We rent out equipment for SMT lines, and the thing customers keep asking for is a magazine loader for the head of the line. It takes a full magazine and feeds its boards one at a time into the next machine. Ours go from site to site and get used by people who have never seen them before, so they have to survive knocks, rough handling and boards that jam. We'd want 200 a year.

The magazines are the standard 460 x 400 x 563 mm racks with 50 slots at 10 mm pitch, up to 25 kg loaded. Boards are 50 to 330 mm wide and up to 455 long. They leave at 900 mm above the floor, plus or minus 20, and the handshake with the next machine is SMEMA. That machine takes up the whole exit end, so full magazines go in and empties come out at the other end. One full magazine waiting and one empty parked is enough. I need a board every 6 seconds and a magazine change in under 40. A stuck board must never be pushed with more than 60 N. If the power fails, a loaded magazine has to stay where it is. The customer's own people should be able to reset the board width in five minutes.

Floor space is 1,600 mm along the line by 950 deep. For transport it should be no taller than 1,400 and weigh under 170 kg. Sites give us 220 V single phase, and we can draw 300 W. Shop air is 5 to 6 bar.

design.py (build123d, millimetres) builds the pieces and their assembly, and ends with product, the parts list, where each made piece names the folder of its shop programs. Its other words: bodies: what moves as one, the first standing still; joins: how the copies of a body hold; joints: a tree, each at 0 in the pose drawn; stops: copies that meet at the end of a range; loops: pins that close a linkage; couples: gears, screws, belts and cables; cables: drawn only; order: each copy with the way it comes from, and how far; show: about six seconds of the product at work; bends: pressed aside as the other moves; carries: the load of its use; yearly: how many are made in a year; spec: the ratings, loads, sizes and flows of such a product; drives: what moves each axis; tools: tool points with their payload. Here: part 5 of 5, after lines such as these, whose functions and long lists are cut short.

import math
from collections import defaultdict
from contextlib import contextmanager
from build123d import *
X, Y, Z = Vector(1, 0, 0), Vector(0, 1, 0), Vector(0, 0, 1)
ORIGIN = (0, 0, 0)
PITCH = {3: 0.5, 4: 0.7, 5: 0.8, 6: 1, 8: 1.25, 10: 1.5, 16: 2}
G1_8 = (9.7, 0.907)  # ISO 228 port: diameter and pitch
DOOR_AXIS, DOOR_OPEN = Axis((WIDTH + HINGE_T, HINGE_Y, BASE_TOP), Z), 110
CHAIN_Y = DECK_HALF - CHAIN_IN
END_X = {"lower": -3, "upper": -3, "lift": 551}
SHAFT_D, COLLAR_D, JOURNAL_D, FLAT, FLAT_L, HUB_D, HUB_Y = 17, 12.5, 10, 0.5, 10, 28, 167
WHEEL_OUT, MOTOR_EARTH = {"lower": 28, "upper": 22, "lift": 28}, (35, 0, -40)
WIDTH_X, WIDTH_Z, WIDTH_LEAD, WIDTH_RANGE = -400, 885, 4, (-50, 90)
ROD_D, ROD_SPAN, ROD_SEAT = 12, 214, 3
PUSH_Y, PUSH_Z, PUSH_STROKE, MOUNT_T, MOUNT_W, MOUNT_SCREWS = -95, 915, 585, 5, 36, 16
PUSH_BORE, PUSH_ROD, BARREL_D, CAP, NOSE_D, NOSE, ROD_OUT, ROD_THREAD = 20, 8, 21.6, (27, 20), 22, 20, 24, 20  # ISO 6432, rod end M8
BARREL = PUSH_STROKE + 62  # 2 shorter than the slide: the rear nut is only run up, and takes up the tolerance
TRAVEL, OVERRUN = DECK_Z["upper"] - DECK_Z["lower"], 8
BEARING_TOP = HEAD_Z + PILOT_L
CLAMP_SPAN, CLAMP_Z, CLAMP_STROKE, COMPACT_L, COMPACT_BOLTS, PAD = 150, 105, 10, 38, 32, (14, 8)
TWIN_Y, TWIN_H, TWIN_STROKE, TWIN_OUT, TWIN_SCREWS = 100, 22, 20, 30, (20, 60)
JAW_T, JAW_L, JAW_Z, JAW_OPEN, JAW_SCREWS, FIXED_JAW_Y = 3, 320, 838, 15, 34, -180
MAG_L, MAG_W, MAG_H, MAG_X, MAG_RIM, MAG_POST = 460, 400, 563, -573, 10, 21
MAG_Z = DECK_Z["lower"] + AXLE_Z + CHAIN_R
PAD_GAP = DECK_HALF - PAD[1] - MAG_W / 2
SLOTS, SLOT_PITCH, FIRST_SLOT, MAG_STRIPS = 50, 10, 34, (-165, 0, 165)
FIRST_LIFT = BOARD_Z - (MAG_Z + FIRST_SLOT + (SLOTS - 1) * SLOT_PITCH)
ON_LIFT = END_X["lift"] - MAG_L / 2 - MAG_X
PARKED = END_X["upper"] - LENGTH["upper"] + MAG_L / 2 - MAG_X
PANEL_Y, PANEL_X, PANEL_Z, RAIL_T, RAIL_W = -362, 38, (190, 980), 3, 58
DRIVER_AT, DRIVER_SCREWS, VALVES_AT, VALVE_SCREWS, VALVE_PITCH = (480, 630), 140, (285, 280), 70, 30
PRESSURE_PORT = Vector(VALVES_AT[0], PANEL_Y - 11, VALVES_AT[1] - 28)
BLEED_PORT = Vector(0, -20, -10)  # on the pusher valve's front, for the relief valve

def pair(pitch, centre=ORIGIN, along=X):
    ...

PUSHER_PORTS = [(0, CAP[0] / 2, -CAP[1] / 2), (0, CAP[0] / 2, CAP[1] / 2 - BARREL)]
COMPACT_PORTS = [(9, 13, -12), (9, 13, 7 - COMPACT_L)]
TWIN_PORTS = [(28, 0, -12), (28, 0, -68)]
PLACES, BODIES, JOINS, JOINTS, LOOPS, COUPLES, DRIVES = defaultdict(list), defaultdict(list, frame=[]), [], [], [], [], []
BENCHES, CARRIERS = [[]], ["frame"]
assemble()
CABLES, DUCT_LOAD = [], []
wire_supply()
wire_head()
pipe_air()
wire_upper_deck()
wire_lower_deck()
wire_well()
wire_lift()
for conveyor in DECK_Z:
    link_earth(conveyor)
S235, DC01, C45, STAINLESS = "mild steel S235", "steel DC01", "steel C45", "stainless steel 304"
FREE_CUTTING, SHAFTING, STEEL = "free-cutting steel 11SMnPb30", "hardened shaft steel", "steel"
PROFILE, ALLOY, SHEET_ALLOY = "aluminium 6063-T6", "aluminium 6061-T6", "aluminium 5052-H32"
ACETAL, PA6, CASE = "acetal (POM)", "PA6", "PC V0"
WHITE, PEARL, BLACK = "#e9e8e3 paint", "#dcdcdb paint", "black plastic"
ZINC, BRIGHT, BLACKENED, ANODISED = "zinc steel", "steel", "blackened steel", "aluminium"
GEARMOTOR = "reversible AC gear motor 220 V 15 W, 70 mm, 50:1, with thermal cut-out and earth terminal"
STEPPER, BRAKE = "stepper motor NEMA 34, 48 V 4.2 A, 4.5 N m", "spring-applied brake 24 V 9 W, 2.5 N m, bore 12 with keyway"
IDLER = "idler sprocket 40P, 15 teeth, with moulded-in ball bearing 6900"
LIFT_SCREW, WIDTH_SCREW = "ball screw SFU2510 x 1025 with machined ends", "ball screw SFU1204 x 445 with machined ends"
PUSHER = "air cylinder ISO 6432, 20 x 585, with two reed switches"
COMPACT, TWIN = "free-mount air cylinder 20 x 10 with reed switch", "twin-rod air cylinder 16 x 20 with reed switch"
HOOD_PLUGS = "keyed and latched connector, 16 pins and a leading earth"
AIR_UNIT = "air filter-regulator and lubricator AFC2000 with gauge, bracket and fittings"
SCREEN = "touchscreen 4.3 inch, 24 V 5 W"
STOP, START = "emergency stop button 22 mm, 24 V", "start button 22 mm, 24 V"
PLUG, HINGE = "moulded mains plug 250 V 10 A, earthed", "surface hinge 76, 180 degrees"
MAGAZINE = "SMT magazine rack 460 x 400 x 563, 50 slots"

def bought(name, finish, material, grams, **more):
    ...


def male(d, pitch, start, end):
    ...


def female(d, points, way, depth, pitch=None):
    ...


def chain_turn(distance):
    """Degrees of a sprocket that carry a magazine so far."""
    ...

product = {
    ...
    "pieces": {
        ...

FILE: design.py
        "Upper slot strip": bought("slot cover strip, slot 8, for the upper deck", "#c9c9c7 plastic", "PP", 8),
        "Lower chain": bought("plastic conveyor chain 40P, 129 links", BLACK, ACETAL, 590),
        "Upper chain": bought("plastic conveyor chain 40P, 115 links", BLACK, ACETAL, 526),
        "Lift chain": bought("plastic conveyor chain 40P, 87 links", BLACK, ACETAL, 398),
        "Lower wear strip": bought("self-adhesive MoS2-filled nylon wear strip 20 x 1, 646 long", "dark grey plastic", PA6, 15),
        "Upper wear strip": bought("self-adhesive MoS2-filled nylon wear strip 20 x 1, 557 long", "dark grey plastic", PA6, 13),
        "Lift wear strip": bought("self-adhesive MoS2-filled nylon wear strip 20 x 1, 379 long", "dark grey plastic", PA6, 9),
        "Drive sprocket": bought("sprocket 40P, 15 teeth, bore 17", ANODISED, ALLOY, 130,
                                 threads=female(5, [(SHAFT_D / 2, 0, CHAIN_Y - HUB_Y)], X, 5.5)),
        "Idler sprocket": bought(IDLER, BLACK, PA6, 50),
        "Idler ring": bought(IDLER, BRIGHT, STEEL, 3),
        "Roller chain": bought("roller chain 25H, 60 links with a connecting link", BLACKENED, STEEL, 65),
        "Pinion 10": bought("chain sprocket 25H, 19 teeth, bore 10", BLACKENED, STEEL, 55, threads=female(5, [(JOURNAL_D / 2, 0, 0)], X, 6)),
        "Pinion 17": bought("chain sprocket 25H, 19 teeth, bore 17", BLACKENED, STEEL, 60, threads=female(5, [(SHAFT_D / 2, 0, 0)], X, 5.5)),
        "Gearmotor": bought(GEARMOTOR, "#262626 paint", ALLOY, 1600, threads=female(4, [MOTOR_EARTH], -X, 8)),
        "Gearmotor shaft": bought(GEARMOTOR, BRIGHT, STEEL, 33),
        "Lift motor": bought(STEPPER, "black paint", STEEL, 2200),
        "Lift motor shaft": bought(STEPPER, BRIGHT, STEEL, 115),
        "Lift brake": bought(BRAKE, BLACKENED, STEEL, 560),
        "Brake rotor": bought(BRAKE, BRIGHT, STEEL, 80),
        "Key 4": bought("parallel key DIN 6885 A 4 x 4 x 18", BRIGHT, STEEL, 2.2),
        "Key 5": bought("parallel key DIN 6885 A 5 x 5 x 18", BRIGHT, STEEL, 3.3),
        "Lift motor pulley": bought("flanged timing pulley HTD 5M, 20 teeth, bore 14 with keyway", BLACKENED, STEEL, 95,
                                    threads=female(5, [(7, 0, 0)], X, 8)),
        "Lift screw pulley": bought("plain timing pulley HTD 5M, 30 teeth, bore 12 with keyway", BLACKENED, STEEL, 240,
                                    threads=female(5, [(6, 0, 0)], X, 17)),
        "Lift belt": bought("timing belt 325-5M-15", "black rubber", "rubber CR", 20),
        "Lift screw": bought(LIFT_SCREW, BRIGHT, STEEL, 3430, threads=[male(15, 1, BEARING_TOP, BEARING_TOP + 15)]),
        "Lift nut": bought(LIFT_SCREW, BRIGHT, STEEL, 600),
        "Bearing nut": bought("bearing lock nut M15 x 1", BLACKENED, STEEL, 25, threads=female(15, [ORIGIN], Z, 13, 1)),
        "Lift bushing": bought("flanged linear ball bushing LMK30UU", BRIGHT, STEEL, 460),
        "Buffer": bought("rubber buffer ring 30 x 50 x 15", "black rubber", "rubber NBR", 23),
        "Head shim": bought("laminated peel shim 8 x 20 x 3, peeled to fit", BRIGHT, STAINLESS, 4),
        "Slot brush": bought("self-adhesive strip brush 18.5 x 733", BLACK, PA6, 15, flexible=True),
        "Inner ring 7202": bought("angular contact ball bearing 7202 B", BRIGHT, STEEL, 15),
        "Outer ring 7202": bought("angular contact ball bearing 7202 B", BRIGHT, STEEL, 30),
        "Drag chain end": bought("end bracket with tie comb for an energy chain 10 x 20", BLACK, PA6, 8),
        "Drag chain": bought("energy chain 10 x 20, radius 48, 46 links", BLACK, PA6, 190),
        "Width screw": bought(WIDTH_SCREW, BRIGHT, STEEL, 340),
        "Width nut": bought(WIDTH_SCREW, BRIGHT, STEEL, 110),
        "Slide bushing": bought("flanged linear ball bushing LMH12UU", BRIGHT, STEEL, 70),
        "Stop collar": bought("shaft collar DIN 705 A12", BLACKENED, STEEL, 24, threads=female(6, [(ROD_D / 2, 0, 6)], X, 5)),
        "Handwheel": bought("handwheel 60 with crank handle, bore 8", BLACK, "bakelite", 100, threads=female(4, [(4, 0, 8)], X, 9)),
        "Lock screw": bought("knurled thumb screw M4 x 15, brass", "brass", "brass C360", 10, threads=[male(4, 0.7, 0, 15)]),
        "Pusher cylinder": bought(PUSHER, BRIGHT, STAINLESS, 400, threads=[male(NOSE_D, 1.5, 0, NOSE), male(NOSE_D, 1.5, -BARREL, -BARREL - NOSE),
                                                                           *female(G1_8[0], PUSHER_PORTS, -Y, 6, G1_8[1])]),
        "Pusher rod": bought(PUSHER, "chrome", STAINLESS, 270, threads=[male(PUSH_ROD, PITCH[PUSH_ROD], ROD_OUT, ROD_OUT + ROD_THREAD)]),
        "Reed switch": bought(PUSHER, BLACK, PA6, 10),
        "Nose nut": bought("mounting nut M22 x 1.5 for an ISO 6432 cylinder", ZINC, STEEL, 40, threads=female(NOSE_D, [ORIGIN], Z, 11, 1.5)),
        "Compact cylinder": bought(COMPACT, ANODISED, ALLOY, 100, threads=female(5, COMPACT_PORTS, -Y, 5)),
        "Compact rod": bought(COMPACT, "chrome", STEEL, 20, threads=[male(5, 0.8, 0, 6)]),
        "Compact switch": bought(COMPACT, BLACK, PA6, 4),
        "Twin cylinder": bought(TWIN, ANODISED, ALLOY, 220, threads=female(5, TWIN_PORTS, -X, 5)),
        "Twin rods": bought(TWIN, "chrome", STEEL, 90, threads=female(4, pair(JAW_SCREWS, (0, 0, TWIN_OUT)), -Z, 8)),
        "Twin switch": bought(TWIN, BLACK, PA6, 4),
        "Speed controller": bought("elbow speed controller M5, push-in 4", BLACK, PA6, 9, threads=[male(5, 0.8, 0, -4)]),
        "Speed controller G1_8": bought("elbow speed controller G1/8, push-in 4", BLACK, PA6, 17, threads=[male(*G1_8, 0, -4)]),
        "Air unit": bought(AIR_UNIT, BLACK, ALLOY, 430),
        "Air unit ring": bought(AIR_UNIT, "#d9641e plastic", PA6, 5),
        "Air bowl": bought(AIR_UNIT, "clear", "PC", 20),
        "Gauge dial": bought(AIR_UNIT, "white plastic", "PC", 2),
        "Air manifold": bought("push-in air distributor, two galleries of four 4 mm ports", ANODISED, ALLOY, 85),
        "Valve block": bought("manifold with two 5/2 solenoid valves 4V110, 24 V 2.5 W each", ANODISED, ALLOY, 380,
                              threads=female(5, [(0, PRESSURE_PORT.Y - PANEL_Y, PRESSURE_PORT.Z - VALVES_AT[1])], Z, 5)),
        "Dump valve": bought("3/2 solenoid dump valve, normally closed, with silencer, 24 V 3 W", ANODISED, ALLOY, 150),
        "Pusher valve": bought("direct-acting 5/2 solenoid valve, 0 to 7 bar, 24 V 4 W, with a second pressure port G1/8", ANODISED, ALLOY, 150,
                               threads=female(G1_8[0], [BLEED_PORT], Y, 6, G1_8[1])),
        "Relief valve": bought("air relief valve G1/8, sealed at 1.7 bar, passes 45 l/min at 1.9 bar", "brass", "brass C360", 25,
                               threads=[male(*G1_8, 0, -4)]),
        "Pusher regulator": bought("miniature air regulator 0.2 to 2 bar with gauge, locking knob and a one-way 0.8 mm restrictor in its inlet",
                                   BLACK, ALLOY, 110),
        "Pressure switch": bought("air pressure switch M5, 24 V, set to 3.5 bar", BLACK, PA6, 25, threads=[male(5, 0.8, 0, -4)]),
        "DIN rail": bought("DIN rail 35 x 7.5, EN 60715", ZINC, STEEL, 110),
        "Breaker": bought("two-pole circuit breaker C6, 230 V 6 A", "white plastic", CASE, 200),
        "Contactor": bought("contactor 9 A with a holding contact, coil 24 V 3 W", "grey plastic", CASE, 350),
        "Control supply": bought("DIN power supply 230 V to 24 V 2.5 A", "#3b5f8f plastic", CASE, 330),
        "Lift supply": bought("DIN power supply 230 V to 48 V 5 A", "light grey plastic", CASE, 1000),
        "PLC": bought("PLC 24 V 8 W, 24 inputs, 16 transistor outputs", "dark grey plastic", CASE, 650),
        "Relay": bought("relay in DIN socket, coil 24 V 0.5 W, contacts 5 A", "#30363c plastic", CASE, 70),
        "Motor capacitor": bought("motor run capacitor 1.2 uF 450 V in DIN case", "black plastic", CASE, 35),
        "Terminal strip": bought("DIN terminal strip for 230 V, 7 three-level and 3 earth terminals, finger-safe", "grey plastic", CASE, 200),
        "Signal strip": bought("DIN terminal strip for 24 V, 24 three-level terminals", "#3b5f8f plastic", CASE, 260),
        "Stepper driver": bought("stepper driver DM860, 48 V, 7.2 A peak", "black paint", ALLOY, 600),
        "Duct": bought("slotted wiring duct 30 x 50 with lid, self-adhesive", "grey plastic", "PVC", 95),
        "Trunk": bought("wiring duct 40 x 50 with lid, self-adhesive", "grey plastic", "PVC", 220),
        "Base duct": bought("wiring duct 40 x 36 with lid, self-adhesive", "grey plastic", "PVC", 75),
        "Cable clip": bought("self-adhesive cable clip 6", "white plastic", PA6, 0.4),
        "Cable saddle": bought("self-adhesive cable saddle 24 x 12", "white plastic", PA6, 1),
        "Sensor box": bought("sensor distribution box 24 V with six keyed M8 plugs", BLACK, PA6, 70),
        "Hood socket": bought(HOOD_PLUGS, BLACK, CASE, 18),
        "Hood plug": bought(HOOD_PLUGS, BLACK, CASE, 14),
        "Touchscreen": bought(SCREEN, "#23252b plastic", CASE, 230),
        "Screen glass": bought(SCREEN, "#aeb6c6 plastic", "glass", 15),
        "Stop button": bought(STOP, "#e8b020 plastic", CASE, 45, threads=[male(22, 1.5, 0, -14)]),
        "Mushroom": bought(STOP, "#c0281e plastic", CASE, 12),
        "Start button": bought(START, BLACK, CASE, 35, threads=[male(22, 1.5, 0, -14)]),
        "Start cap": bought(START, "chrome", CASE, 8),
        "Button nut": bought("ring nut M22 x 1.5 for panel buttons", BLACK, PA6, 3, threads=female(22, [ORIGIN], Z, 6, 1.5)),

        "Line socket": bought("SMEMA handshake panel socket, 14 pins, square flange", BLACK, PA6, 20),
        "Mains plug": bought(PLUG, BLACK, "PVC", 45),
        "Plug pin": bought(PLUG, "chrome", "brass C260", 2),
        "Loom sleeve": bought("soft cable sleeve 16", "#cfc8bb plastic", "TPE", 35),
        "Grommet 12": bought("rubber grommet 12", "black rubber", "rubber EPDM", 0.8),
        "Grommet 24": bought("rubber grommet 24", "black rubber", "rubber EPDM", 1),
        "Entry grommet": bought("rubber grommet 24 for a wall of 4", "black rubber", "rubber EPDM", 0.8),
        "Rail grommet": bought("rubber grommet 24 for a wall of 2", "black rubber", "rubber EPDM", 0.7),
        "Grommet 32": bought("rubber grommet 32", "black rubber", "rubber EPDM", 1.4),
        "Earth lug": bought("crimp ring lug M6 for the earth wire", "chrome", "copper", 1.5),
        "Lock washer": bought("toothed lock washer DIN 6798 A6.4", ZINC, STEEL, 0.3),
        "Earth lug M4": bought("crimp ring lug M4 for the earth wire", "chrome", "copper", 1.2),
        "Lock washer M4": bought("toothed lock washer DIN 6798 A4.3", ZINC, STEEL, 0.1),
        "Photo sensor": bought("photoelectric sensor 24 V 0.5 W", BLACK, CASE, 20),
        "Reflector": bought("self-adhesive prism reflector", "#c0281e plastic", "acrylic", 3),
        "Level sensor": bought("flat inductive proximity sensor, range 4 mm, 24 V 0.3 W", BLACK, CASE, 15),
        "Limit switch": bought("flat inductive limit switch, range 4 mm, normally closed, 24 V 0.3 W, output 200 mA", BLACK, CASE, 15),
        "Slot counter": bought("fork photo sensor 24 V 0.5 W", BLACK, CASE, 8),
        "Frame leaf": bought(HINGE, "black paint", "zinc", 70),
        "Door leaf": bought(HINGE, "black paint", "zinc", 50),
        "Door pull": bought("snap-in flush pull 112 x 50 with a finger lip", BLACK, "ABS", 26),
        "Magnet catch": bought("magnetic door catch 15 N", "white plastic", "ABS", 25),
        "Door switch": bought("coded magnetic door switch 24 V 0.5 A", "#c0281e plastic", CASE, 25),
        "Door magnet": bought("coded magnet for a door switch", "#c0281e plastic", CASE, 10),
        "Magazine plate": bought(MAGAZINE, ZINC, STEEL, 1400, prop=True),
        "Magazine post": bought(MAGAZINE, ANODISED, PROFILE, 170, prop=True),
        "Magazine wall": bought(MAGAZINE, BLACK, "PS", 1200, prop=True),
        "Magazine wall frame": bought(MAGAZINE, PEARL, PROFILE, 520, prop=True),
        "Magazine rack": bought(MAGAZINE, BLACK, PA6, 30, prop=True),
        "Magazine lock": bought(MAGAZINE, "#e0a010 plastic", PA6, 5, prop=True),
        "Clinch nut M3": {"bought": "CLINCH M3"},
        "Clinch nut M4": {"bought": "CLINCH M4"},
        "Clinch nut M5": {"bought": "CLINCH M5"},
        "Clinch nut M6": {"bought": "CLINCH M6"},
        "Standoff": {"bought": "STANDOFF M4x30"},
        "Guard standoff": {"bought": "STANDOFF M4x15"},
        "Washer M6": {"bought": "ISO7089 M6"},
        "Washer M10": {"bought": "ISO7089 M10"},
        "Jam nut M16": {"bought": "ISO4035 M16"},
        "Nyloc nut M5": {"bought": "ISO7040 M5"},
        "Nut M6": {"bought": "ISO4032 M6"},
        "Nut M16": {"bought": "ISO4032 M16"},
        "Thin nut M16": {"bought": "ISO4035 M16x1.5"},
        "Stud M6x16": {"bought": "STUD M6x16", "finish": WHITE},
        "Earth stud": {"bought": "STUD M6x16"},
        "Cord gland": {"bought": "GLAND M16"},
        "Inner ring 6900": {"bought": "BEARING 6900"},
        "Outer ring 6900": {"bought": "BEARING 6900"},
        "Inner ring 688": {"bought": "BEARING 688"},
        "Outer ring 688": {"bought": "BEARING 688"},
        "Inner ring 6202": {"bought": "BEARING 6202"},
        "Outer ring 6202": {"bought": "BEARING 6202"},
        **{name: {"bought": {"Cap": "ISO4762 ", "Button": "ISO7380 ", "Set": "ISO4026 "}[name.split()[0]] + name.split()[-1], "finish": ZINC}
           for name in PLACES if " screw M" in name and not name.startswith("Cover")},
        "Cover screw M4x10": {"bought": "ISO7380 M4x10", "finish": WHITE},
    },
    "bodies": BODIES,
    "joins": JOINS,
    "joints": sorted(JOINTS, key=lambda j: ["frame", "lift", "width", "door"].index(j["on"])),
    "stops": [
        {"joint": "lift", "at": -OVERRUN, "between": ["Lift bushing-1", "Buffer-1"]},
        {"joint": "lift", "at": TRAVEL + OVERRUN, "between": ["Lift bushing-3", "Buffer-3"]},
        *[{"joint": "width", "at": WIDTH_RANGE[0], "between": ["Pusher slide-1", f"Stop collar-{rod}"]} for rod in (1, 2)],
        *[{"joint": "width", "at": WIDTH_RANGE[1], "between": [f"Slide bushing-{rod}", f"Stop collar-{rod + 2}"]} for rod in (1, 2)],
        {"joint": "magazine", "at": ON_LIFT, "between": ["Magazine plate-1", "Stop end plate-1"]},
        {"joint": "door", "at": 0, "between": ["Door-1", "Magnet catch-1"]},
        {"joint": "door", "at": DOOR_OPEN, "between": ["Door stay-1", "Stay bush-2"]},
    ],
    "bends": [[f"Slot brush-{k + 1}", f"Carriage arm-{k // 2 + 1}"] for k in range(4)],
    "loops": LOOPS,
    "couples": COUPLES,
    "drives": DRIVES,
    "tools": [{"on": "Lift cover-1", "at": [END_X["lift"] - MAG_L / 2, 0, MAG_Z], "payload_kg": 25}],
    "carries": [{"on": [f"{deck} chain-1", f"{deck} chain-2"], "newtons": 250} for deck in ("Lower", "Upper")],
    # Supply rails
    #   220 V AC, 6 A: plug, 3-core cord through its gland and up the trunk, straight to the breaker. From the breaker to the control supply,
    #     and through two poles of the contactor to the lift supply, relays 1 to 4 and the terminal strip's neutral. That strip carries only
    #     mains and earth. Earth goes from it to both supplies, to the hood, to the frame and on to the door, and to a stud on each deck and
    #     on to that gearmotor's own terminal.
    #   48 V DC, 5 A: lift supply to the stepper driver.
    #   24 V DC, 2.5 A: control supply to PLC, screen and the signal strip; 2.1 A with all sensors, coils and the brake on.
    #     Brake and dump valve take theirs from the contactor's third pole, which a PLC input watches.
    #   Air, 5 bar: air unit, 6 mm tube, dump valve, valve block (clamps, stopper, pressure switch), regulator (1.3 bar), pusher valve
    #     with its relief valve (1.7 bar).
    # Drives
    #   Lift motor, 4.2 A: stepper driver (7.2 A peak; step and direction from the PLC), 7 mm cable down the cabinet.
    #   Lift brake, 0.4 A: relay 5; 4 mm cable under the base. It closes when its current goes.
    #   Each gearmotor, 0.2 A, has a three-level terminal of its own: neutral, and the two windings with its capacitor across them.
    #     Lower: relay 1, capacitor 1; 5 mm cable through the base duct. Upper: relay 2, capacitor 2; 5 mm cable up the sleeve.
    #     Lift: relays 3 (forward) and 4 (back), one on each winding, capacitor 3; 5 mm cable in the drag chain.
    #   Clamps, stopper and pusher: a valve each, on a PLC output; 4 mm tubes in the drag chain, through the base duct and up the sleeve.
    #   Line handshake (SMEMA), 5 mm cable from the socket: relay 6 closes "board available" dry; "machine ready" is an input.
    # Inputs of the PLC, each on its own terminal of the signal strip
    #   Lower and upper magazine sensors, stopper switch and the pusher's two reed switches: 2.5 mm leads through the base duct.
    #   Lift magazine sensor, slot counter and the three clamp switches: plugs on the sensor box, one 5 mm cable in the drag chain.
    #   Beams across the lower and the upper gap, exit sensor: 2.5 mm leads in clips, under the guard's corners.
    #   Bottom and top level sensors: 3 mm leads behind the panel. Pressure switch: 2.5 mm lead. Screen: 5 mm cable through the hood's plug.
    # The contactor's coil runs through the stop button and the door switch, and then through the start button or, beside it, the two limit
    #   switches and its own holding contact (links on the signal strip; 4 and 3 mm cables). When it drops, all four motors lose their supply,
    #   the brake closes and the dump valve vents all cylinders; the other valves keep their state. Only the start button brings it back,
    #   and while that is held the lift can be jogged off a limit.
    "cables": CABLES,
    "order": BENCHES[0],
    "show": [
        {"move": {"magazine": ON_LIFT, "lower conveyor": chain_turn(ON_LIFT), "lift conveyor": chain_turn(ON_LIFT)}, "seconds": 1.4},
        {"move": {"top clamp": JAW_OPEN, "left clamp": PAD_GAP, "right clamp": PAD_GAP, "stopper": CLAMP_STROKE}, "seconds": 0.3},
        *[move for slot in (0, SLOTS - 1) for move in (
            {"move": {"lift": FIRST_LIFT + slot * SLOT_PITCH}, "seconds": 0.7},
            {"move": {"pusher": PUSH_STROKE}, "seconds": 0.5},
            {"move": {"pusher": 0}, "seconds": 0.4})],
        {"move": {"lift": TRAVEL}, "seconds": 0.4},
        {"move": {"top clamp": 0, "left clamp": 0, "right clamp": 0}, "seconds": 0.3},
        {"move": {"magazine": PARKED, "lift conveyor": chain_turn(PARKED), "upper conveyor": chain_turn(PARKED - ON_LIFT)}, "seconds": 1.4},
        {"move": {"handwheel": 5 * 360}, "seconds": 0.8},
    ],
    "spec": {"size": [1400, 860, 1200], "grams": 145000, "volts": 220, "watts": 300},
}
